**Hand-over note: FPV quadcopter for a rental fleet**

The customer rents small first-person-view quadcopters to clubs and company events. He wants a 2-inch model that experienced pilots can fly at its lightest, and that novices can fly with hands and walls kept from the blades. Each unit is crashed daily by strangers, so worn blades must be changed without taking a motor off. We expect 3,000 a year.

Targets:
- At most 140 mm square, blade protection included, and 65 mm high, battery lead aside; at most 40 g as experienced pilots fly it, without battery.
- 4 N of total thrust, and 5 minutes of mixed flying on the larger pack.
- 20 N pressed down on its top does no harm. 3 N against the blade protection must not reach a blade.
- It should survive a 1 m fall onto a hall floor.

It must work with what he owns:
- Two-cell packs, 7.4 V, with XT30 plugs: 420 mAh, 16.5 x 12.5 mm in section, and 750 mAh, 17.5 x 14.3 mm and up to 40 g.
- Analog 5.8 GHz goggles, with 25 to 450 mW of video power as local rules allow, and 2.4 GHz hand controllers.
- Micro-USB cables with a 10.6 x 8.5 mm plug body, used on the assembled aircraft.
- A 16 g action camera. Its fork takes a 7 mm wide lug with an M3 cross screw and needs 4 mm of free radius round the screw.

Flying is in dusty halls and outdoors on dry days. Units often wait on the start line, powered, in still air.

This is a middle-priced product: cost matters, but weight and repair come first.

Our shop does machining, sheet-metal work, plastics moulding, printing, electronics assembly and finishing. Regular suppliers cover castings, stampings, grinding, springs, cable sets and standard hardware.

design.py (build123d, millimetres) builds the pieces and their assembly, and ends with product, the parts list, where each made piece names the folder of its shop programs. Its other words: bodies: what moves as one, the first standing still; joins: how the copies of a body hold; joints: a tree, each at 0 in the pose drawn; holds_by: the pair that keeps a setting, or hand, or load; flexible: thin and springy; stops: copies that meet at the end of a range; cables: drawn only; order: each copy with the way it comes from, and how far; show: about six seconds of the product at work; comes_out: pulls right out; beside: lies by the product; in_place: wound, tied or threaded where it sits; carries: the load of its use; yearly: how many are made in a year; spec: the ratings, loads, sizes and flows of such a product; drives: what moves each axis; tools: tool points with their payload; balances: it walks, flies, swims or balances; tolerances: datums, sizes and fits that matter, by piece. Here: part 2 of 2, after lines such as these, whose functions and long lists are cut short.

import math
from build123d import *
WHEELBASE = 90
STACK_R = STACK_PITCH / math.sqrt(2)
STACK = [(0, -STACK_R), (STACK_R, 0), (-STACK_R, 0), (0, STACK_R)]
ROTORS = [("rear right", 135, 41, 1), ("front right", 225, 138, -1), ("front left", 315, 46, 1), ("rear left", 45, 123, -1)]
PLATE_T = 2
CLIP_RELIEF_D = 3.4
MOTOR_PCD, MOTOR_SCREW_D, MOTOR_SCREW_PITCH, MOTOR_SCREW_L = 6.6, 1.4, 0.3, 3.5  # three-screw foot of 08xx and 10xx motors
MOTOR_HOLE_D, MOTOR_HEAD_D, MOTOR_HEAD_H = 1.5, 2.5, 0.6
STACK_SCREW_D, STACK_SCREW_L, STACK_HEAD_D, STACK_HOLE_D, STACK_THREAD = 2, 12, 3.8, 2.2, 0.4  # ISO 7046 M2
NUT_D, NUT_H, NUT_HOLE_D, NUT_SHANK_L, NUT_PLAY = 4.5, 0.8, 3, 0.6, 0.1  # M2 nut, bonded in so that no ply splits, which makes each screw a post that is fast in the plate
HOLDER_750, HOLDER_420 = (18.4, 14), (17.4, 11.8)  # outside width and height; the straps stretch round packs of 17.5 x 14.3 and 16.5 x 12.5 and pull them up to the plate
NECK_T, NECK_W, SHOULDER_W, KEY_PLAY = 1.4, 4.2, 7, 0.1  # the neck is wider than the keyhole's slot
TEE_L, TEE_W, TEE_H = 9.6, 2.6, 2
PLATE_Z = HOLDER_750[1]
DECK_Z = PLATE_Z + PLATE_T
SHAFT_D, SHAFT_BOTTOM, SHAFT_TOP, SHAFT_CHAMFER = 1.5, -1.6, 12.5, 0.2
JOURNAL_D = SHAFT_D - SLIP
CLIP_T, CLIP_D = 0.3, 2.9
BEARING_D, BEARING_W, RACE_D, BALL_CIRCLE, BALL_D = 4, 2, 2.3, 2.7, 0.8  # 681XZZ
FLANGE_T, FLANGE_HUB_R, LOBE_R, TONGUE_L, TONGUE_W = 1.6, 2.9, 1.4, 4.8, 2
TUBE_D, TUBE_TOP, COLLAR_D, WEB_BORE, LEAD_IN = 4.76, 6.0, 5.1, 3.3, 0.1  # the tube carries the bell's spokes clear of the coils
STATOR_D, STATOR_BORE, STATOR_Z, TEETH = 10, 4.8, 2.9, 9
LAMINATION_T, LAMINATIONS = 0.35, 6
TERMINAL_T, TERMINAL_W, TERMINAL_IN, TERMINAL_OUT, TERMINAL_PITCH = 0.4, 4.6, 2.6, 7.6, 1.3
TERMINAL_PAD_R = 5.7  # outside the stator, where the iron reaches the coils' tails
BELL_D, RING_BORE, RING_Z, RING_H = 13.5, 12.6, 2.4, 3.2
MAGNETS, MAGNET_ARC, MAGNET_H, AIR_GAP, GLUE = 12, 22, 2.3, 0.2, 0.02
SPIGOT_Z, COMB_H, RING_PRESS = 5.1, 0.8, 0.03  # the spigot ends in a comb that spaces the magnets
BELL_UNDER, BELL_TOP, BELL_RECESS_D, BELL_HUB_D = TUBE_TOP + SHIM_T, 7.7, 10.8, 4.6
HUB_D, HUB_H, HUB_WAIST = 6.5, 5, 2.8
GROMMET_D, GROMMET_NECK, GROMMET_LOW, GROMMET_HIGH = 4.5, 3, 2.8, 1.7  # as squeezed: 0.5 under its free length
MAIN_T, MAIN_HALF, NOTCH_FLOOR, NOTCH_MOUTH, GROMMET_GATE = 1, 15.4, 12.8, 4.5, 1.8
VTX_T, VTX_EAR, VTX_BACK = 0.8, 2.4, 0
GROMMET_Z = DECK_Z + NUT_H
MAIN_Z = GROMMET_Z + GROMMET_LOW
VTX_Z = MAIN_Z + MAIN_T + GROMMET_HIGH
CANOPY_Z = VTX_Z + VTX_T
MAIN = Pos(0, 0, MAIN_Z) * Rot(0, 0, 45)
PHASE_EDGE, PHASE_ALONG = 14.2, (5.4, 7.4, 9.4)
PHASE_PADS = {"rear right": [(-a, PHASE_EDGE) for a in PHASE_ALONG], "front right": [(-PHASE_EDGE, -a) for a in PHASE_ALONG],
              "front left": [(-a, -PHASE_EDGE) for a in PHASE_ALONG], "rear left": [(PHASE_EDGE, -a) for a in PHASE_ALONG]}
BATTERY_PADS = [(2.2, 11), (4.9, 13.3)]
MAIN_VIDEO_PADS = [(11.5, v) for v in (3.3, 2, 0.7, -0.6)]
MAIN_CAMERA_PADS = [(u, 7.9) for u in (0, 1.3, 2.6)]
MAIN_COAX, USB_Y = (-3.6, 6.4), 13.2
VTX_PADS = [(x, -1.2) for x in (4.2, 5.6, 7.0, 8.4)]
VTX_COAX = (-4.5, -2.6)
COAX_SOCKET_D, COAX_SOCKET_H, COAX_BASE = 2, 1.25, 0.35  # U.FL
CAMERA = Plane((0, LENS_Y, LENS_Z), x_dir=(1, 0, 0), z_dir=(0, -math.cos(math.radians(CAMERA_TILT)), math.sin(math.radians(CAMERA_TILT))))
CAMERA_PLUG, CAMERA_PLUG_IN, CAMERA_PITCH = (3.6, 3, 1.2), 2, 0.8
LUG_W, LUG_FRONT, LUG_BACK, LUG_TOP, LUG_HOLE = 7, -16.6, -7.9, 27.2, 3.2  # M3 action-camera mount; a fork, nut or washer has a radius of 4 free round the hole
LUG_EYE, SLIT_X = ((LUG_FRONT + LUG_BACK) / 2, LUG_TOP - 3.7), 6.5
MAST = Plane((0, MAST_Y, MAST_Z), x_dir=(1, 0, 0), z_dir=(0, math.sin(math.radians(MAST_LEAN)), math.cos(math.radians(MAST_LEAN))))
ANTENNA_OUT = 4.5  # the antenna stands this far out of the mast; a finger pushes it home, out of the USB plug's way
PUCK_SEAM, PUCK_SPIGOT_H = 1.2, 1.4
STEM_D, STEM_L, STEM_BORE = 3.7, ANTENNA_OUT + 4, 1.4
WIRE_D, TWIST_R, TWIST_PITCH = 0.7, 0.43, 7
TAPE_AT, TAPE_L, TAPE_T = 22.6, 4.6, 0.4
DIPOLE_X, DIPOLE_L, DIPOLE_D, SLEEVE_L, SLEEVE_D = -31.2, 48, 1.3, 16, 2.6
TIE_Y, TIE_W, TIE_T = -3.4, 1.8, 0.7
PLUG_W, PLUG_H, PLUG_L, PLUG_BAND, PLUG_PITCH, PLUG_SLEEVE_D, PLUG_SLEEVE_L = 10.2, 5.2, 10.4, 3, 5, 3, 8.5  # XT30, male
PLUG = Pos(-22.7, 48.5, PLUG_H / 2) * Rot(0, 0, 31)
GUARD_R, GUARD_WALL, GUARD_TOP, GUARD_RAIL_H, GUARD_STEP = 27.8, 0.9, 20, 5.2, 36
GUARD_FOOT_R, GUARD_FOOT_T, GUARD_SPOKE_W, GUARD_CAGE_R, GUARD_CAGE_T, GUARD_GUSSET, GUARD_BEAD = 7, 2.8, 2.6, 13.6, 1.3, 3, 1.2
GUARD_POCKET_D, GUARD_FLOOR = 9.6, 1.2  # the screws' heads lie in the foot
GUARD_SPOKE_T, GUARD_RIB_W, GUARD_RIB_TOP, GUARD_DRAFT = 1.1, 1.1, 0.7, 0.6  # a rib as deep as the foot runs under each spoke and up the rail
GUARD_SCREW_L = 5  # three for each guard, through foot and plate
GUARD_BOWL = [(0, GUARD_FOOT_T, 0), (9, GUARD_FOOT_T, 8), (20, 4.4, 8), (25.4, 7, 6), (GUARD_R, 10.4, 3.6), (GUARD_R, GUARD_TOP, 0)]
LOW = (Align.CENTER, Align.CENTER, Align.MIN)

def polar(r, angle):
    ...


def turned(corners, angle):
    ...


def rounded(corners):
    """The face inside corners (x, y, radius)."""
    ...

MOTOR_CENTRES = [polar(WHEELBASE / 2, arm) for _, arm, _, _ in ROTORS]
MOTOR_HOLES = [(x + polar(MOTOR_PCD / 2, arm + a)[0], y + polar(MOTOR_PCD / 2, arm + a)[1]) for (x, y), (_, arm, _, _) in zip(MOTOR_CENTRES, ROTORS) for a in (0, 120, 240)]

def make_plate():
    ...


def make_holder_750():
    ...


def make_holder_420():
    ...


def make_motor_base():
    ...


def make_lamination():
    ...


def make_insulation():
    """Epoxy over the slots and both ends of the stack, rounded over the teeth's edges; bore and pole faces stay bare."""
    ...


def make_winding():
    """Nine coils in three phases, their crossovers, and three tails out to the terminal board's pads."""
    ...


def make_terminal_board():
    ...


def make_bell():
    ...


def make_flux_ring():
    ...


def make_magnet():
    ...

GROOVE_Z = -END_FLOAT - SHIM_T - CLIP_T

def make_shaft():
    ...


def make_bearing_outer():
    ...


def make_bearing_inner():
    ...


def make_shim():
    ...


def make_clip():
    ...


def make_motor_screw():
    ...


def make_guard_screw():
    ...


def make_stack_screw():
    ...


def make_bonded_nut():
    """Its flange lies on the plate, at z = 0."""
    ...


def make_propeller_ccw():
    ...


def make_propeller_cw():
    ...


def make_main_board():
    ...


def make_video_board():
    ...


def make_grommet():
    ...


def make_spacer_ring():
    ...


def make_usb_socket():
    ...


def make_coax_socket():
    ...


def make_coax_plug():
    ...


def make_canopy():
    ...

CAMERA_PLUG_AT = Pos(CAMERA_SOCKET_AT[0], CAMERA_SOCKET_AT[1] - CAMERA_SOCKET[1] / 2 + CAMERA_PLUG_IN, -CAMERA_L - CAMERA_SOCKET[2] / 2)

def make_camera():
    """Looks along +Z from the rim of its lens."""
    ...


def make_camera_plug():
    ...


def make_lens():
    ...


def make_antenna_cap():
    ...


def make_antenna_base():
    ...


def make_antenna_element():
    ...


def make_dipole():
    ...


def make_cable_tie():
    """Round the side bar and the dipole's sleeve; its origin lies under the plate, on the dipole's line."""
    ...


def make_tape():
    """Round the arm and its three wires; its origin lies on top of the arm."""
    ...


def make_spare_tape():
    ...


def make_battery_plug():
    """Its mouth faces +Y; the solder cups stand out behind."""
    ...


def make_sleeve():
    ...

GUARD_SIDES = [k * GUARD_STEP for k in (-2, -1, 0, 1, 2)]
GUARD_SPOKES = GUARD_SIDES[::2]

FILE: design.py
def guard_chain(r, past):
    """Five sides of a decagon of inner radius r; the outer two end so far past their middles."""
    corners = [polar(r / math.cos(math.radians(GUARD_STEP / 2)), a + GUARD_STEP / 2) for a in GUARD_SIDES[:-1]]
    return [*turned([(r, -past)], GUARD_SIDES[0]), *corners, *turned([(r, past)], GUARD_SIDES[-1])]


def guard_under(depths):
    """The outer face of a spoke or its rib, so far from each corner of the inner face, from the rail down to the foot."""
    line, corners = [Vector(r, z) for r, z, _ in GUARD_BOWL], []
    for k, depth in enumerate(depths):
        ways = [(line[n + 1] - line[n]).normalized() for n in (k - 1, k) if 0 <= n < len(line) - 1]
        along = (ways[0] + ways[-1]).normalized()
        corner = line[k] + Vector(along.Y, -along.X) * depth / along.dot(ways[0])
        corners.append((corner.X, corner.Y, GUARD_BOWL[k][2]))
    return corners[::-1]


def make_guard():
    w, half, t, deep, rail = GUARD_WALL, GUARD_SPOKE_W / 2, GUARD_SPOKE_T, GUARD_FOOT_T, GUARD_TOP - GUARD_RAIL_H
    lean, rib = GUARD_TOP * math.tan(math.radians(GUARD_DRAFT)), w + GUARD_RIB_TOP
    with BuildPart() as spoke:
        with BuildSketch(Plane.XZ):
            add(rounded(GUARD_BOWL + guard_under((deep, deep, deep, deep - 0.4, rib, rib + lean))))
        extrude(amount=half, both=True)
        with BuildSketch(Plane.YZ):
            add(rounded([(-GUARD_RIB_W / 2, 0), (GUARD_RIB_W / 2, 0), (GUARD_RIB_W / 2 + lean, GUARD_TOP), (-GUARD_RIB_W / 2 - lean, GUARD_TOP)]))
        extrude(amount=2 * GUARD_R, mode=Mode.INTERSECT)
        with BuildSketch(Plane.XZ):
            add(rounded(GUARD_BOWL + guard_under((t, t, t, t, w, w))))
        extrude(amount=half, both=True)
    with BuildPart() as part:
        with BuildSketch():
            add(rounded([(*polar(GUARD_FOOT_R, a), 1.5) for a in range(0, 360, 60)]))
        extrude(amount=GUARD_FOOT_T)
        with Locations(*[Rot(0, 0, a) for a in GUARD_SPOKES]):
            add(spoke.part)
        with BuildSketch(Plane.XY.offset(rail)):
            add(rounded(guard_chain(GUARD_R + w, half) + guard_chain(GUARD_R, half)[::-1]))
            with Locations(*guard_chain(GUARD_R + w, half)[1:-1]):
                Circle(GUARD_BEAD / 2)
        extrude(amount=GUARD_RAIL_H)
        # Gussets between spokes and rail
        for angle, sides in zip(GUARD_SPOKES, ((1,), (1, -1), (-1,))):
            with BuildSketch(Plane.YZ.rotated((0, 0, angle)).offset(GUARD_R)):
                for s in sides:
                    low, wide = rail - GUARD_GUSSET, s * (half + GUARD_GUSSET)
                    add(rounded([(0, low), (s * half, low), (s * half, rail, GUARD_GUSSET - 0.1), (wide, rail), (wide, rail + 1), (0, rail + 1)]))
            extrude(amount=w)
        # The cage over the blades: an inner rail on six struts
        with BuildSketch(Plane.XY.offset(GUARD_TOP - GUARD_CAGE_T)):
            inner, outer = guard_chain(GUARD_CAGE_R + w / 2, half - w / 2), guard_chain(GUARD_R + w / 2, half - w / 2)
            add(offset(rounded(outer + [(*p, 1.4) for p in inner[::-1]]), w / 2, kind=Kind.INTERSECTION, mode=Mode.PRIVATE))
            for k in range(len(GUARD_SIDES)):
                add(offset(rounded([outer[k], outer[k + 1], (*inner[k + 1], 1.4), (*inner[k], 1.4)]), -w / 2, mode=Mode.PRIVATE), mode=Mode.SUBTRACT)
        extrude(amount=GUARD_CAGE_T)
        Cylinder(GUARD_POCKET_D / 2, GUARD_FOOT_T - GUARD_FLOOR, align=LOW, mode=Mode.SUBTRACT)
        Cylinder(CLIP_RELIEF_D / 2, GUARD_FOOT_T, align=LOW, mode=Mode.SUBTRACT)
        with PolarLocations(MOTOR_PCD / 2, 6):
            Cylinder(MOTOR_HOLE_D / 2, GUARD_FOOT_T, align=LOW, mode=Mode.SUBTRACT)
    return part.part


# ================================================================ places
MOTORS = [Pos(x, y, DECK_Z) * Rot(0, 0, arm) for (x, y), (_, arm, _, _) in zip(MOTOR_CENTRES, ROTORS)]
SPINS = [Pos(x, y, DECK_Z) * Rot(0, 0, blades) for (x, y), (_, _, blades, _) in zip(MOTOR_CENTRES, ROTORS)]
BEARING_ZS = (0, TUBE_TOP - BEARING_W)
VTX, CANOPY = Pos(0, 0, VTX_Z), Pos(0, 0, CANOPY_Z)
CAMERA_AT, ANTENNA_AT = CANOPY * CAMERA.location, CANOPY * MAST.location * Pos(0, 0, ANTENNA_OUT)
COAX_AT = [MAIN * Pos(*MAIN_COAX, MAIN_T) * Rot(0, 0, 115), VTX * Pos(*VTX_COAX, VTX_T)]
DIPOLE = Pos(DIPOLE_X, 0, PLATE_Z - SLEEVE_D / 2)
SLEEVES = [PLUG * Pos(s * PLUG_PITCH / 2, 0, 0) * Rot(90, 0, 0) for s in (-1, 1)]


def lying(x, y, heading, head_r, shank_r, reach):
    """A screw or grommet on its side, resting on its head and its far end."""
    tilt = math.atan((head_r - shank_r) / reach)
    return Pos(x, y, head_r * math.cos(tilt)) * Rot(0, 0, heading) * Rot(0, 90 - math.degrees(tilt), 0)


# What else is in the box lies in front of the aircraft
KIT_GUARDS = [Pos(x, y, 0) * Rot(0, 0, 57) for y in (-90, -138) for x in (-146, -95)]
KIT_PROPS = [Pos(x, y, 0) * Rot(0, 0, 90) for y in (-104, -157) for x in (27, 43)]
KIT_HOLDERS = [Pos(x, -143, height + PLATE_T + KEY_PLAY + TEE_H) * Rot(180, 0, 0) for x, (_, height) in ((-18, HOLDER_750), (4, HOLDER_420))]
KIT_TAPE = Pos(-50, -90, 0) * Rot(0, 0, 9)
KIT_GROMMETS = [lying(x, y, a, GROMMET_D / 2, GROMMET_D / 2, 1) for x, y, a in ((-61, -111, -10), (-54, -107, 40), (-46, -108, 60), (-43, -113, -10))]
KIT_RINGS = [Pos(x, y, 0) for x, y in ((-61, -122), (-51, -121), (-46, -119), (-41, -122))]
KIT_LONG_SCREWS = [lying(x, y, a, STACK_HEAD_D / 2, STACK_SCREW_D / 2, STACK_SCREW_L - 0.35) for x, y, a in ((-52, -127.5, 0), (-36, -132.5, -4), (-35, -137, 8), (-58, -146, -90))]
KIT_SHORT_SCREWS = [lying(-51 + 2.8 * k, y, 90, MOTOR_HEAD_D / 2, MOTOR_SCREW_D / 2, GUARD_SCREW_L - 0.15) for y in (-148, -154.2) for k in range(6)]

if __name__ == "__main__":
    base, lamination, winding, terminal, bell, flux_ring, magnet = make_motor_base(), make_lamination(), make_winding(), make_terminal_board(), make_bell(), make_flux_ring(), make_magnet()
    shaft, outer, inner, shim, clip, motor_screw, stack_screw = make_shaft(), make_bearing_outer(), make_bearing_inner(), make_shim(), make_clip(), make_motor_screw(), make_stack_screw()
    ccw, cw, holder, grommet, spacer, tape = make_propeller_ccw(), make_propeller_cw(), make_holder_750(), make_grommet(), make_spacer_ring(), make_tape()
    socket, plug, sleeve, guard, guard_screw = make_coax_socket(), make_coax_plug(), make_sleeve(), make_guard(), make_guard_screw()
    insulation, nut = make_insulation(), make_bonded_nut()
    assembly = Compound(children=[
        Pos(0, 0, PLATE_Z) * make_plate(),  # Frame plate-1
        *[Pos(x, y, DECK_Z) * nut for x, y in STACK],  # Bonded nut
        Location() * holder,  # Holder 750-1
        *[m * base for m in MOTORS],  # Motor base
        *[m * Pos(0, 0, STATOR_Z + k * LAMINATION_T) * lamination for m in MOTORS for k in range(LAMINATIONS)],  # Lamination
        *[m * Pos(0, 0, STATOR_Z) * insulation for m in MOTORS],  # Stator insulation
        *[m * winding for m in MOTORS],  # Stator winding
        *[m * Pos(0, 0, FLANGE_T) * terminal for m in MOTORS],  # Terminal board
        *[m * Pos(0, 0, z) * outer for m in MOTORS for z in BEARING_ZS],  # Bearing outer ring
        *[s * Pos(0, 0, z) * inner for s in SPINS for z in BEARING_ZS],  # Bearing inner ring
        *[s * bell for s in SPINS],  # Bell
        *[s * Pos(0, 0, RING_Z) * flux_ring for s in SPINS],  # Flux ring
        *[s * Pos(0, 0, SPIGOT_Z - MAGNET_H) * Rot(0, 0, k * 360 / MAGNETS) * magnet for s in SPINS for k in range(MAGNETS)],  # Rotor magnet
        *[s * shaft for s in SPINS],  # Shaft
        *[s * Pos(0, 0, z) * shim for s in SPINS for z in (GROOVE_Z + CLIP_T, TUBE_TOP)],  # Shim washer
        *[s * Pos(0, 0, GROOVE_Z) * clip for s in SPINS],  # E-clip
        *[Pos(x, y, PLATE_Z) * Rot(180, 0, 0) * motor_screw for x, y in MOTOR_HOLES],  # Motor screw
        *[s * Pos(0, 0, BELL_TOP) * ccw for s in SPINS[::2]],  # Propeller CCW
        *[s * Pos(0, 0, BELL_TOP) * cw for s in SPINS[1::2]],  # Propeller CW
        *[Rot(0, 0, arm) * Pos(TAPE_AT, 0, DECK_Z) * tape for _, arm, _, _ in ROTORS],  # Arm tape
        MAIN * make_main_board(),  # Main board-1
        Pos(0, USB_Y, MAIN_Z + MAIN_T) * make_usb_socket(),  # USB socket-1
        *[Pos(x, y, GROMMET_Z) * grommet for x, y in STACK],  # Grommet
        VTX * make_video_board(),  # Video board-1
        VTX * Pos(*STACK[3]) * spacer,  # Spacer ring-1
        *[c * socket for c in COAX_AT],  # Coax socket
        *[c * Pos(0, 0, COAX_BASE) * plug for c in COAX_AT],  # Coax plug
        *[Pos(x, y, PLATE_Z) * Rot(180, 0, 0) * stack_screw for x, y in STACK],  # Stack screw
        CANOPY * make_canopy(),  # Canopy-1
        CAMERA_AT * make_camera(),  # Camera-1
        CAMERA_AT * make_lens(),  # Camera lens-1
        CAMERA_AT * CAMERA_PLUG_AT * make_camera_plug(),  # Camera plug-1
        ANTENNA_AT * make_antenna_base(),  # Antenna base-1
        ANTENNA_AT * Pos(0, 0, PUCK_SEAM + PUCK_SPIGOT_H) * make_antenna_element(),  # Antenna element-1
        ANTENNA_AT * make_antenna_cap(),  # Antenna cap-1
        DIPOLE * make_dipole(),  # Receiver dipole-1
        Pos(DIPOLE_X, TIE_Y, PLATE_Z) * make_cable_tie(),  # Cable tie-1
        PLUG * make_battery_plug(),  # Battery plug-1
        SLEEVES[0] * sleeve,  # Plus sleeve-1
        SLEEVES[1] * sleeve,  # Minus sleeve-1
        *[k * guard for k in KIT_GUARDS],  # Guard
        *[k * ccw for k in KIT_PROPS[:2]],  # Propeller CCW
        *[k * cw for k in KIT_PROPS[2:]],  # Propeller CW
        KIT_HOLDERS[0] * holder,  # Holder 750-2
        KIT_HOLDERS[1] * make_holder_420(),  # Holder 420-1
        KIT_TAPE * make_spare_tape(),  # Spare tape-1
        *[k * grommet for k in KIT_GROMMETS],  # Grommet
        *[k * spacer for k in KIT_RINGS],  # Spacer ring
        *[k * stack_screw for k in KIT_LONG_SCREWS],  # Stack screw
        *[k * guard_screw for k in KIT_SHORT_SCREWS],  # Guard screw
    ])


# ================================================================ product
def at(place, x=0, y=0, z=0):
    return [round(v, 3) for v in (place * Pos(x, y, z)).position]


def way(place, x=0, y=0, z=0):
    return [round(v, 4) for v in (place * Pos(x, y, z)).position - place.position]


def cable(d, colour, points, first=()):
    """A lead through these points, running smoothly from each to the next; they lie on the bodies named first, then on the frame."""
    points = [Vector(p) for p in points]
    ways = [Edge.make_spline(points).tangent_at(p) for p in points]
    bodies = [*first, *["frame"] * len(points)]
    return {"d": d, "finish": f"{colour} rubber", "through": [[body, [round(v, 2) for v in p], [round(v, 3) for v in w]] for body, p, w in zip(bodies, points, ways)]}


def motor_wire(k, phase):
    """From under the terminal board, twisted along the arm, through the tape, and up to its pad."""
    name, arm, _, _ = ROTORS[k]
    along, lead = Pos(0, 0, DECK_Z) * Rot(0, 0, arm), WHEELBASE / 2 - TERMINAL_PAD_R
    pad = Vector(at(MAIN, *PHASE_PADS[name][phase], MAIN_T + WIRE_D / 2))
    side = math.copysign(1, (along.inverse() * Pos(pad)).position.Y)
    points = [at(along, lead - r, side * (phase - 1) * TERMINAL_PITCH * f, FLANGE_T - WIRE_D / 2 - drop) for r, f, drop in ((0, 1, 0), (1.8, 0.7, 0.25))]
    for step in range(9):
        y, z = polar(TWIST_R, 210 - 120 * phase + 90 * step)
        points.append(at(along, lead - 4.1 - step * TWIST_PITCH / 4, side * y, TWIST_R + WIRE_D / 2 + 0.05 + z))
    reach = PHASE_ALONG[phase]
    points += [at(along, 16.9 + 0.3 * phase, side * reach * 0.28, 2.8 + 0.3 * phase), at(along, 15.5 + 0.4 * phase, side * reach * 0.64, MAIN_Z - DECK_Z + MAIN_T + 0.45), pad]
    return cable(WIRE_D, "black", points)


def video_lead(k, colour):
    """A loop from the main board, back over itself, and down on the video board."""
    (x, y, z), end = at(MAIN, *MAIN_VIDEO_PADS[k], MAIN_T + 0.4), at(VTX, *VTX_PADS[k], VTX_T + 0.4)
    out = 1.4 + 0.2 * k
    return cable(0.8, colour, [(x, y, z), (x + out, y + 1.2, z + 2.8), (x + 1.6 * out, y - 0.4, z + 5.8), (x + 1.4 * out, y - 4.2, z + 6.4), end])


def camera_lead(k, colour):
    """From the camera's plug, over the video board, and down behind it."""
    (x, y, z), plug, pole = at(MAIN, *MAIN_CAMERA_PADS[k], MAIN_T + 0.35), CAMERA_AT * CAMERA_PLUG_AT, (k - 1) * CAMERA_PITCH
    return cable(0.7, colour, [at(plug, pole, -CAMERA_PLUG[1]), at(plug, pole - 0.2, -CAMERA_PLUG[1] - 1.6, -0.3), at(CANOPY, pole - 4.2, -10.6 + pole / 2, 3),
                               at(CANOPY, pole - 7.2, -3, 3.2), (x - 1, y - 2.4, CANOPY_Z + 0.8), (x, y, z)])


def copies(name, first, count=1):
    return [f"{name}-{first + n}" for n in range(count)]


def of_motor(name, k, count=1):
    return copies(name, k * count + 1, count)


PROPS = ["Propeller CCW-1", "Propeller CW-1", "Propeller CCW-2", "Propeller CW-2"]
UP, DOWN = [0, 0, 1], [0, 0, -1]
RED, YELLOW, WHITE = "#d8283c", "#e0c030", "#f0f0f0"
KIT = [*copies("Guard", 1, 4), *copies("Propeller CCW", 3, 2), *copies("Propeller CW", 3, 2), "Holder 750-2", "Holder 420-1", "Spare tape-1",
       *copies("Grommet", 5, 4), *copies("Spacer ring", 2, 4), *copies("Stack screw", 5, 4), *copies("Guard screw", 1, 12)]


def motor_joins(k):
    base, bell, ring_, shaft, stack = f"Motor base-{k + 1}", f"Bell-{k + 1}", f"Flux ring-{k + 1}", f"Shaft-{k + 1}", of_motor("Lamination", k, LAMINATIONS)
    coat, winding = f"Stator insulation-{k + 1}", f"Stator winding-{k + 1}"
    # Bearings, shaft and flux ring get retaining compound as well as their press, and each rotor is balanced with a dab of putty
    return [*[[c, other, "glue"] for c in stack for other in (base, coat)], [f"Terminal board-{k + 1}", base, "glue"], [winding, coat, "tie"], [winding, f"Terminal board-{k + 1}", "solder"],
            *[[c, base, "press"] for c in of_motor("Bearing outer ring", k, 2)], [ring_, bell, "press"], *[[c, other, "glue"] for c in of_motor("Rotor magnet", k, MAGNETS) for other in (ring_, bell)],
            [shaft, bell, "press"], [f"E-clip-{k + 1}", shaft, "snap"], [PROPS[k], shaft, "press"], [f"Arm tape-{k + 1}", "Frame plate-1", "glue"]]


def motor_steps(k):
    n, outer, inner, shims = k + 1, of_motor("Bearing outer ring", k, 2), of_motor("Bearing inner ring", k, 2), of_motor("Shim washer", k, 2)
    stack = of_motor("Lamination", k, LAMINATIONS)
    return [{"group": f"rotor {n}", "steps": [{"put": [f"Bell-{n}"]}, {"put": [f"Shaft-{n}"], "from": DOWN, "travel": 9}, {"put": [f"Flux ring-{n}"], "from": DOWN, "travel": 9},
                                              {"put": of_motor("Rotor magnet", k, MAGNETS), "from": DOWN, "travel": 8}, {"put": [shims[1]], "from": DOWN, "travel": 9}]},
            {"group": f"stator {n}", "steps": [{"put": stack[:1]}, *[{"put": [c], "from": UP, "travel": 5} for c in stack[1:]],
                                               {"put": [f"Stator insulation-{n}"], "in_place": "poured"}, {"put": [f"Stator winding-{n}"], "in_place": "wound"}]},
            {"group": f"motor {n}", "steps": [{"put": [f"Motor base-{n}"]}, {"put": [f"Terminal board-{n}"], "from": UP, "travel": 6}, {"put": [f"@stator {n}"], "from": UP, "travel": 6},
                                              {"put": [outer[0], inner[0]], "from": DOWN, "travel": 4}, {"put": [outer[1], inner[1]], "from": UP, "travel": 4},
                                              {"put": [f"@rotor {n}"], "from": UP, "travel": 9}, {"put": [shims[0]], "from": DOWN, "travel": 3},
                                              {"put": [f"E-clip-{n}"], "from": way(SPINS[k], -1), "travel": 9}]},
            {"put": [f"@motor {n}"], "from": UP, "travel": 15}, {"put": of_motor("Motor screw", k, 3), "from": DOWN, "travel": 20}]


def show(seconds, *turns):
    return {"move": {name: hand * 360 * t for (name, _, _, hand), t in zip(ROTORS, turns)}, "seconds": seconds, "steady": True}


# 15500 rpm a volt; at the throttle limit, two thirds duty, each propeller takes 4.9 mN m and lifts 1 N. The currents are estimates
# The winding has 0.1 ohm between leads: it loses 0.4 W in a hover, 1.6 W at the rated current, and 6 W in a punch of a few seconds
TORQUE_PER_AMP, RATED_A, PEAK_A, FULL_RPM, THRUST = 0.00062, 4, 8, 50000, 1
KNOCK = 20
BEARING = "ball bearing 681XZZ 1.5 x 4 x 2"
CAMERA_UNIT = "analog FPV board camera 5 V 0.5 W"
BATTERY_LEADS = [[at(MAIN, *BATTERY_PADS[0], MAIN_T + 0.9), (-7.6, 13, MAIN_Z + 2.5), (-8.4, 19, MAIN_Z + 0.1), (-10, 25, PLATE_Z - 1.2), (-12.7, 30.5, 7.3), (-15.8, 35, 3.9), at(SLEEVES[0], z=PLUG_SLEEVE_L), at(SLEEVES[0], z=3)],
                 [at(MAIN, *BATTERY_PADS[1], MAIN_T + 0.9), (-5.9, 17, MAIN_Z + 1.9), (-6.5, 22, MAIN_Z - 1.8), (-7.8, 27, PLATE_Z - 2), (-10, 32.5, 6.9), (-12.9, 37.8, 3.8), at(SLEEVES[1], z=PLUG_SLEEVE_L), at(SLEEVES[1], z=3)]]

product = {
    "name": "2S Nano Baby 20, 2 inch analog FPV quadcopter",
    "yearly": 3000,
    "pieces": {
        "Frame plate": {"folder": "frame_plate", "material": "carbon fibre laminate, epoxy resin", "finish": "black plastic"},
        "Holder 750": {"folder": "holder_750", "material": "TPU", "finish": "black plastic"},
        "Holder 420": {"folder": "holder_420", "material": "TPU", "finish": "black plastic"},
        "Canopy": {"folder": "canopy", "material": "TPU", "finish": "#232326 plastic"},
        "Motor base": {"folder": "motor_base", "material": "aluminium 7075-T6", "finish": "black anodised",
                       "threads": [{"male": False, "d": MOTOR_SCREW_D, "pitch": MOTOR_SCREW_PITCH, "from": [*polar(MOTOR_PCD / 2, a), 0], "to": [*polar(MOTOR_PCD / 2, a), FLANGE_T]} for a in (0, 120, 240)]},
        "Lamination": {"folder": "lamination", "material": "electrical steel M270-35A", "finish": "steel"},
        "Terminal board": {"folder": "terminal_board", "material": "FR4", "finish": "black plastic"},
        "Bell": {"folder": "bell", "material": "aluminium 7075-T6", "finish": "black anodised"},
        "Flux ring": {"folder": "flux_ring", "material": "free-cutting steel 11SMnPb30", "finish": "blackened steel"},
        "Shaft": {"folder": "shaft", "material": "stainless steel 420", "finish": "stainless steel"},
        "Propeller CCW": {"bought": "two-blade propeller 2015, anticlockwise, polycarbonate, for a 1.5 mm shaft", "material": "PC", "finish": "#8e8f97 clear"},
        "Propeller CW": {"bought": "two-blade propeller 2015, clockwise, polycarbonate, for a 1.5 mm shaft", "material": "PC", "finish": "#8e8f97 clear"},
        "Main board": {"folder": "main_board", "material": "FR4", "finish": "black plastic"},
        "Video board": {"folder": "video_board", "material": "FR4", "finish": "black plastic"},
        "Antenna element": {"folder": "antenna_element", "material": "FR4", "finish": "green plastic"},
        "Antenna cap": {"folder": "antenna_cap", "material": "ABS", "finish": "white plastic"},
        "Antenna base": {"folder": "antenna_base", "material": "ABS", "finish": "white plastic"},
        "Guard": {"folder": "guard", "material": "PC", "finish": "black plastic"},
        "Stator winding": {"bought": "enamelled copper wire 0.22 mm, class 200, 11 turns a tooth in delta, three-phase winding of a 1002 brushless motor, 15500 rpm/V, 8 A", "material": "copper", "finish": "copper", "grams": 0.33},
        "Stator insulation": {"bought": "epoxy resin coat 0.1 mm, class H, slot insulation", "material": "resin", "finish": "black plastic", "grams": 0.02},
        "Rotor magnet": {"bought": "neodymium arc magnet N52H, rotor of a 1002 brushless motor", "material": "steel", "finish": "nickel", "grams": 0.04},
        "Bearing outer ring": {"bought": BEARING, "material": "steel", "finish": "stainless steel", "grams": 0.09},
        "Bearing inner ring": {"bought": BEARING, "material": "steel", "finish": "stainless steel", "grams": 0.03},
        "Shim washer": {"bought": "brass shim washer 1.55 x 2.2 x 0.2", "material": "brass", "finish": "brass"},
        "E-clip": {"bought": "E-clip DIN 6799 for a 1.2 groove", "material": "spring steel", "finish": "blackened steel", "flexible": True},
        "Motor screw": {"bought": "cross-recess wafer head screw M1.4 x 3.5 with locking patch", "material": "steel", "finish": "blackened steel",
                        "threads": [{"male": True, "d": MOTOR_SCREW_D, "pitch": MOTOR_SCREW_PITCH, "from": [0, 0, 0], "to": [0, 0, -MOTOR_SCREW_L]}]},
        "Guard screw": {"bought": "cross-recess wafer head screw M1.4 x 5 with locking patch", "material": "steel", "finish": "blackened steel",
                        "threads": [{"male": True, "d": MOTOR_SCREW_D, "pitch": MOTOR_SCREW_PITCH, "from": [0, 0, 0], "to": [0, 0, -GUARD_SCREW_L]}]},
        "Stack screw": {"bought": "cross-recess countersunk screw ISO 7046 M2 x 12 with locking patch", "material": "steel", "finish": "blackened steel",
                        "threads": [{"male": True, "d": STACK_SCREW_D, "pitch": pitch, "from": [0, 0, -a], "to": [0, 0, -b]}  # it runs in the nut, and its end forms the same thread in the canopy
                                    for pitch, a, b in ((STACK_THREAD, 1.1, STACK_SCREW_L / 2), (-STACK_THREAD, STACK_SCREW_L / 2, STACK_SCREW_L))]},
        "Bonded nut": {"bought": "flanged nut M2 with a knurled 2.9 mm shank, for bonding in a 3 mm hole", "material": "steel", "finish": "blackened steel", "grams": 0.09,
                      "threads": [{"male": False, "d": STACK_SCREW_D, "pitch": STACK_THREAD, "from": [0, 0, -NUT_SHANK_L], "to": [0, 0, NUT_H]}]},
        "Grommet": {"bought": "silicone damping grommet M2 x 6", "material": "silicone", "finish": "black rubber"},
        "Spacer ring": {"bought": "rubber washer 2 x 4.9 x 0.8", "material": "rubber", "finish": "black rubber"},
        "Arm tape": {"bought": "cloth adhesive tape 4.6 mm", "material": "fabric", "finish": "#333336 fabric"},
        "Spare tape": {"bought": "cloth adhesive tape 4.6 mm, spare strip", "material": "fabric", "finish": "#333336 fabric"},
        "USB socket": {"bought": "micro-USB B socket, upright", "material": "steel", "finish": "nickel", "grams": 0.2},
        "Coax socket": {"bought": "U.FL coaxial socket", "material": "brass", "finish": "gold", "grams": 0.02},
        "Coax plug": {"bought": "U.FL coaxial plug, angled", "material": "brass", "finish": "gold", "grams": 0.05},
        "Camera": {"bought": CAMERA_UNIT, "material": "ABS", "finish": "black plastic", "grams": 1.6},
        "Camera lens": {"bought": CAMERA_UNIT, "material": "glass", "finish": "#d860c0 plastic", "grams": 0.1},
        "Camera plug": {"bought": "JST SUR plug, three poles, 0.8 mm", "material": "PA6", "finish": "white plastic", "grams": 0.02},
        "Receiver dipole": {"bought": "2.4 GHz sleeved T dipole antenna", "material": "PVC", "finish": "black plastic", "grams": 0.4},
        "Cable tie": {"bought": "nylon cable tie 1.8 mm", "material": "PA6", "finish": "black plastic", "flexible": True},
        "Battery plug": {"bought": "XT30 battery plug, male, 15 A, 30 A peak", "material": "PA6", "finish": "#2b2b2d plastic", "grams": 0.9},
        "Plus sleeve": {"bought": "heat-shrink sleeve 3 mm, red", "material": "rubber", "finish": f"{RED} rubber"},
        "Minus sleeve": {"bought": "heat-shrink sleeve 3 mm, black", "material": "rubber", "finish": "black rubber"},
    },
    "bodies": {"frame": ["Frame plate-1"], "antenna": ["Antenna base-1", "Antenna element-1", "Antenna cap-1"],
               **{f"{name} rotor": [f"Bell-{k + 1}", f"Flux ring-{k + 1}", f"Shaft-{k + 1}", f"E-clip-{k + 1}", PROPS[k], *of_motor("Rotor magnet", k, MAGNETS),
                                    *of_motor("Bearing inner ring", k, 2), *of_motor("Shim washer", k, 2)] for k, (name, *_) in enumerate(ROTORS)}},
    # The lens comes locked in its camera, the U.FL plugs snap on, and the sleeves are shrunk on by heat
    "joins": [*[j for k in range(4) for j in motor_joins(k)], *[[c, "Frame plate-1", "glue"] for c in copies("Bonded nut", 1, 4)], ["Holder 750-1", "Frame plate-1", "snap"],
              ["Camera-1", "Canopy-1", "snap"], ["Camera lens-1", "Camera-1", "glue"], ["Camera plug-1", "Camera-1", "press"],
              ["Antenna element-1", "Antenna base-1", "glue"], ["Antenna cap-1", "Antenna base-1", "glue"], ["USB socket-1", "Main board-1", "solder"],
              ["Coax socket-1", "Main board-1", "solder"], ["Coax socket-2", "Video board-1", "solder"], *[[f"Coax plug-{n}", f"Coax socket-{n}", "press"] for n in (1, 2)],
              ["Cable tie-1", "Frame plate-1", "tie"], ["Cable tie-1", "Receiver dipole-1", "tie"], ["Plus sleeve-1", "Battery plug-1", "crimp"], ["Minus sleeve-1", "Battery plug-1", "crimp"]],
    "joints": [*[{"name": name, "type": "hinge", "on": "frame", "moves": f"{name} rotor", "at": at(s, z=TUBE_TOP / 2), "axis": UP} for (name, *_), s in zip(ROTORS, SPINS)],
               {"name": "antenna", "type": "slide", "on": "frame", "moves": "antenna", "at": at(CANOPY * MAST.location), "axis": way(ANTENNA_AT, z=1),
                "range": [-ANTENNA_OUT, STEM_L - ANTENNA_OUT], "comes_out": True, "holds_by": ["Antenna base-1", "Canopy-1"]}],
    "stops": [{"joint": "antenna", "at": -ANTENNA_OUT, "between": ["Antenna base-1", "Canopy-1"]}],
    "drives": [{"joint": name, "by": [f"Stator winding-{k + 1}", of_motor("Rotor magnet", k, MAGNETS)[0]], "rated": TORQUE_PER_AMP * RATED_A, "peak": TORQUE_PER_AMP * PEAK_A, "speed": FULL_RPM * 6, "brake": False}
               for k, (name, *_) in enumerate(ROTORS)],
    "tools": [{"on": "Canopy-1", "at": at(CANOPY, 0, *LUG_EYE), "payload_kg": 0.016}],
    "carries": [{"on": ["Holder 750-1"], "newtons": 2.2}],  # the 40 g pack at full thrust
    "balances": True,
    # The propeller's seat is ground evenly about its size, so that a warm hub still grips it
    "tolerances": {"Shaft": {"datums": [[JOURNAL_D / 2, 0, TUBE_TOP / 2]], "features": [{"at": [SHAFT_D / 2, 0, BELL_TOP + HUB_H / 2], "size": "js6"}]}},
    # Rails: the pack gives 7.4 V (8.4 V full) through the XT30 and two 20 AWG leads, 15 A rated and 22 A in bursts (four motors at two thirds duty), onto 100 uF and a surge clamp.
    #   There is no switch or fuse; the plug is the disconnect.
    #   5 V, 2 A from the main board's step-down converter, of which 1 A is used: camera 0.1 A, video board 0.6 A, and the logic.
    #   3.3 V, 0.3 A from a regulator that takes that rail or USB, through a 1 A diode each: processor, sensors, overlay chip, receiver, motor controllers. USB feeds nothing else.
    # Each motor: its own controller and bridge of six 12 A transistors on the main board, three 30 AWG wires, 4 A rated and 8 A peak; it is cut when it stalls. No brakes or encoders.
    # Camera: 5 V, ground and video to the main board's overlay chip. Video board: 5 V, ground, video and control from the main board, coax to the puck.
    # Receiver: on the main board, coax to the dipole. Stop: the arming switch on the radio, or loss of the link, turns all bridges off.
    "cables": [
        *[cable(1.8, "black", points) for points in BATTERY_LEADS],
        *[motor_wire(k, phase) for k in range(4) for phase in range(3)],
        *[video_lead(k, colour) for k, colour in enumerate((RED, "black", WHITE, YELLOW))],
        *[camera_lead(k, colour) for k, colour in enumerate((YELLOW, "black", RED))],
        cable(0.8, "black", [at(COAX_AT[0], 3, 0, 1.4), (-15.5, 4.9, MAIN_Z + 2.5), (-20.2, 5.2, MAIN_Z + 0.2), (-22.4, 3.4, PLATE_Z + 0.2), at(DIPOLE, 5.5, 0.8)]),
        cable(1.1, "black", [*[at(ANTENNA_AT, z=z) for z in (PUCK_SEAM + PUCK_SPIGOT_H, 0, -STEM_L / 2, -STEM_L)], *[at(CANOPY, *p) for p in ((2.2, -8.2, 10.4), (4.6, -6.2, 6), (3, -3.4, 2.6))],
                             at(COAX_AT[1], 3, 0, 1.4)], first=["antenna"] * 4),
    ],

    # Leads are soldered as their boards go on, and the antenna's plug is threaded through the mast before it is snapped on
    # The stack screws go in first, as posts for boards, washer and canopy; their last seven turns, into the canopy, come once it is on
    "order": [
        {"put": ["Frame plate-1"]},
        {"put": copies("Bonded nut", 1, 4), "from": UP, "travel": 5},
        *[step for k in range(4) for step in motor_steps(k)],
        {"put": ["Holder 750-1"], "from": DOWN, "travel": 8},
        {"put": copies("Stack screw", 1, 4), "from": DOWN, "travel": 30},
        {"group": "main board", "steps": [{"put": ["Main board-1"]}, {"put": ["USB socket-1", "Coax socket-1"], "from": UP, "travel": 5},
                                          *[{"put": [f"Grommet-{k + 1}"], "from": [x / STACK_R, y / STACK_R, 0], "travel": 7} for k, (x, y) in enumerate(STACK)]]},
        {"put": ["@main board"], "from": UP, "travel": 20},
        {"put": copies("Arm tape", 1, 4), "in_place": "wound"},
        {"put": ["Receiver dipole-1"], "from": DOWN, "travel": 20},
        {"put": ["Cable tie-1"], "in_place": "tied"},
        {"put": ["Coax plug-1"], "from": UP, "travel": 10},
        {"group": "video board", "steps": [{"put": ["Video board-1"]}, {"put": ["Coax socket-2"], "from": UP, "travel": 5}]},
        {"put": ["@video board"], "from": UP, "travel": 15},
        {"put": ["Spacer ring-1", "Coax plug-2"], "from": UP, "travel": 15},
        {"group": "antenna", "steps": [{"put": ["Antenna base-1"]}, {"put": ["Antenna element-1"], "from": way(ANTENNA_AT, z=1), "travel": 5}, {"put": ["Antenna cap-1"], "from": way(ANTENNA_AT, z=1), "travel": 8}]},
        {"group": "canopy", "steps": [{"put": ["Canopy-1"]}, {"put": ["Camera-1", "Camera lens-1"], "path": [way(CAMERA_AT, z=-4.7), [0, 0, -2], [0, 4, -4], [0, 0, -20]]},
                                      {"put": ["Camera plug-1"], "from": way(CAMERA_AT, y=-1), "travel": 3},
                                      {"put": ["@antenna"], "from": way(ANTENNA_AT, z=1), "travel": 15}]},
        {"put": ["@canopy"], "from": UP, "travel": 20},
        {"group": "plug", "steps": [{"put": ["Battery plug-1"]}, {"put": ["Plus sleeve-1", "Minus sleeve-1"], "from": way(PLUG, y=-1), "travel": 6}]},
        {"put": ["@plug"], "from": way(PLUG, y=1), "travel": 30},
        {"put": PROPS, "from": UP, "travel": 30},
        {"put": KIT, "from": UP, "travel": 30},
    ],
    "beside": KIT,
    "show": [show(1, 1, 1, 1, 1), show(1.2, 4, 4, 4, 4), show(1.2, 9, 6, 6, 9), show(1.2, 14, 11, 8, 11), show(1.2, 19, 13, 13, 13), show(0.8, 20, 14, 14, 14)],
    "spec": {"grams": 33.8, "volts": 7.4,
             "loads": [*[{"on": c, "newtons": THRUST, "way": UP} for c in PROPS], {"on": "Canopy-1", "newtons": KNOCK, "way": DOWN, "at": at(CANOPY, 0, LUG_EYE[0], LUG_TOP)}]},
}
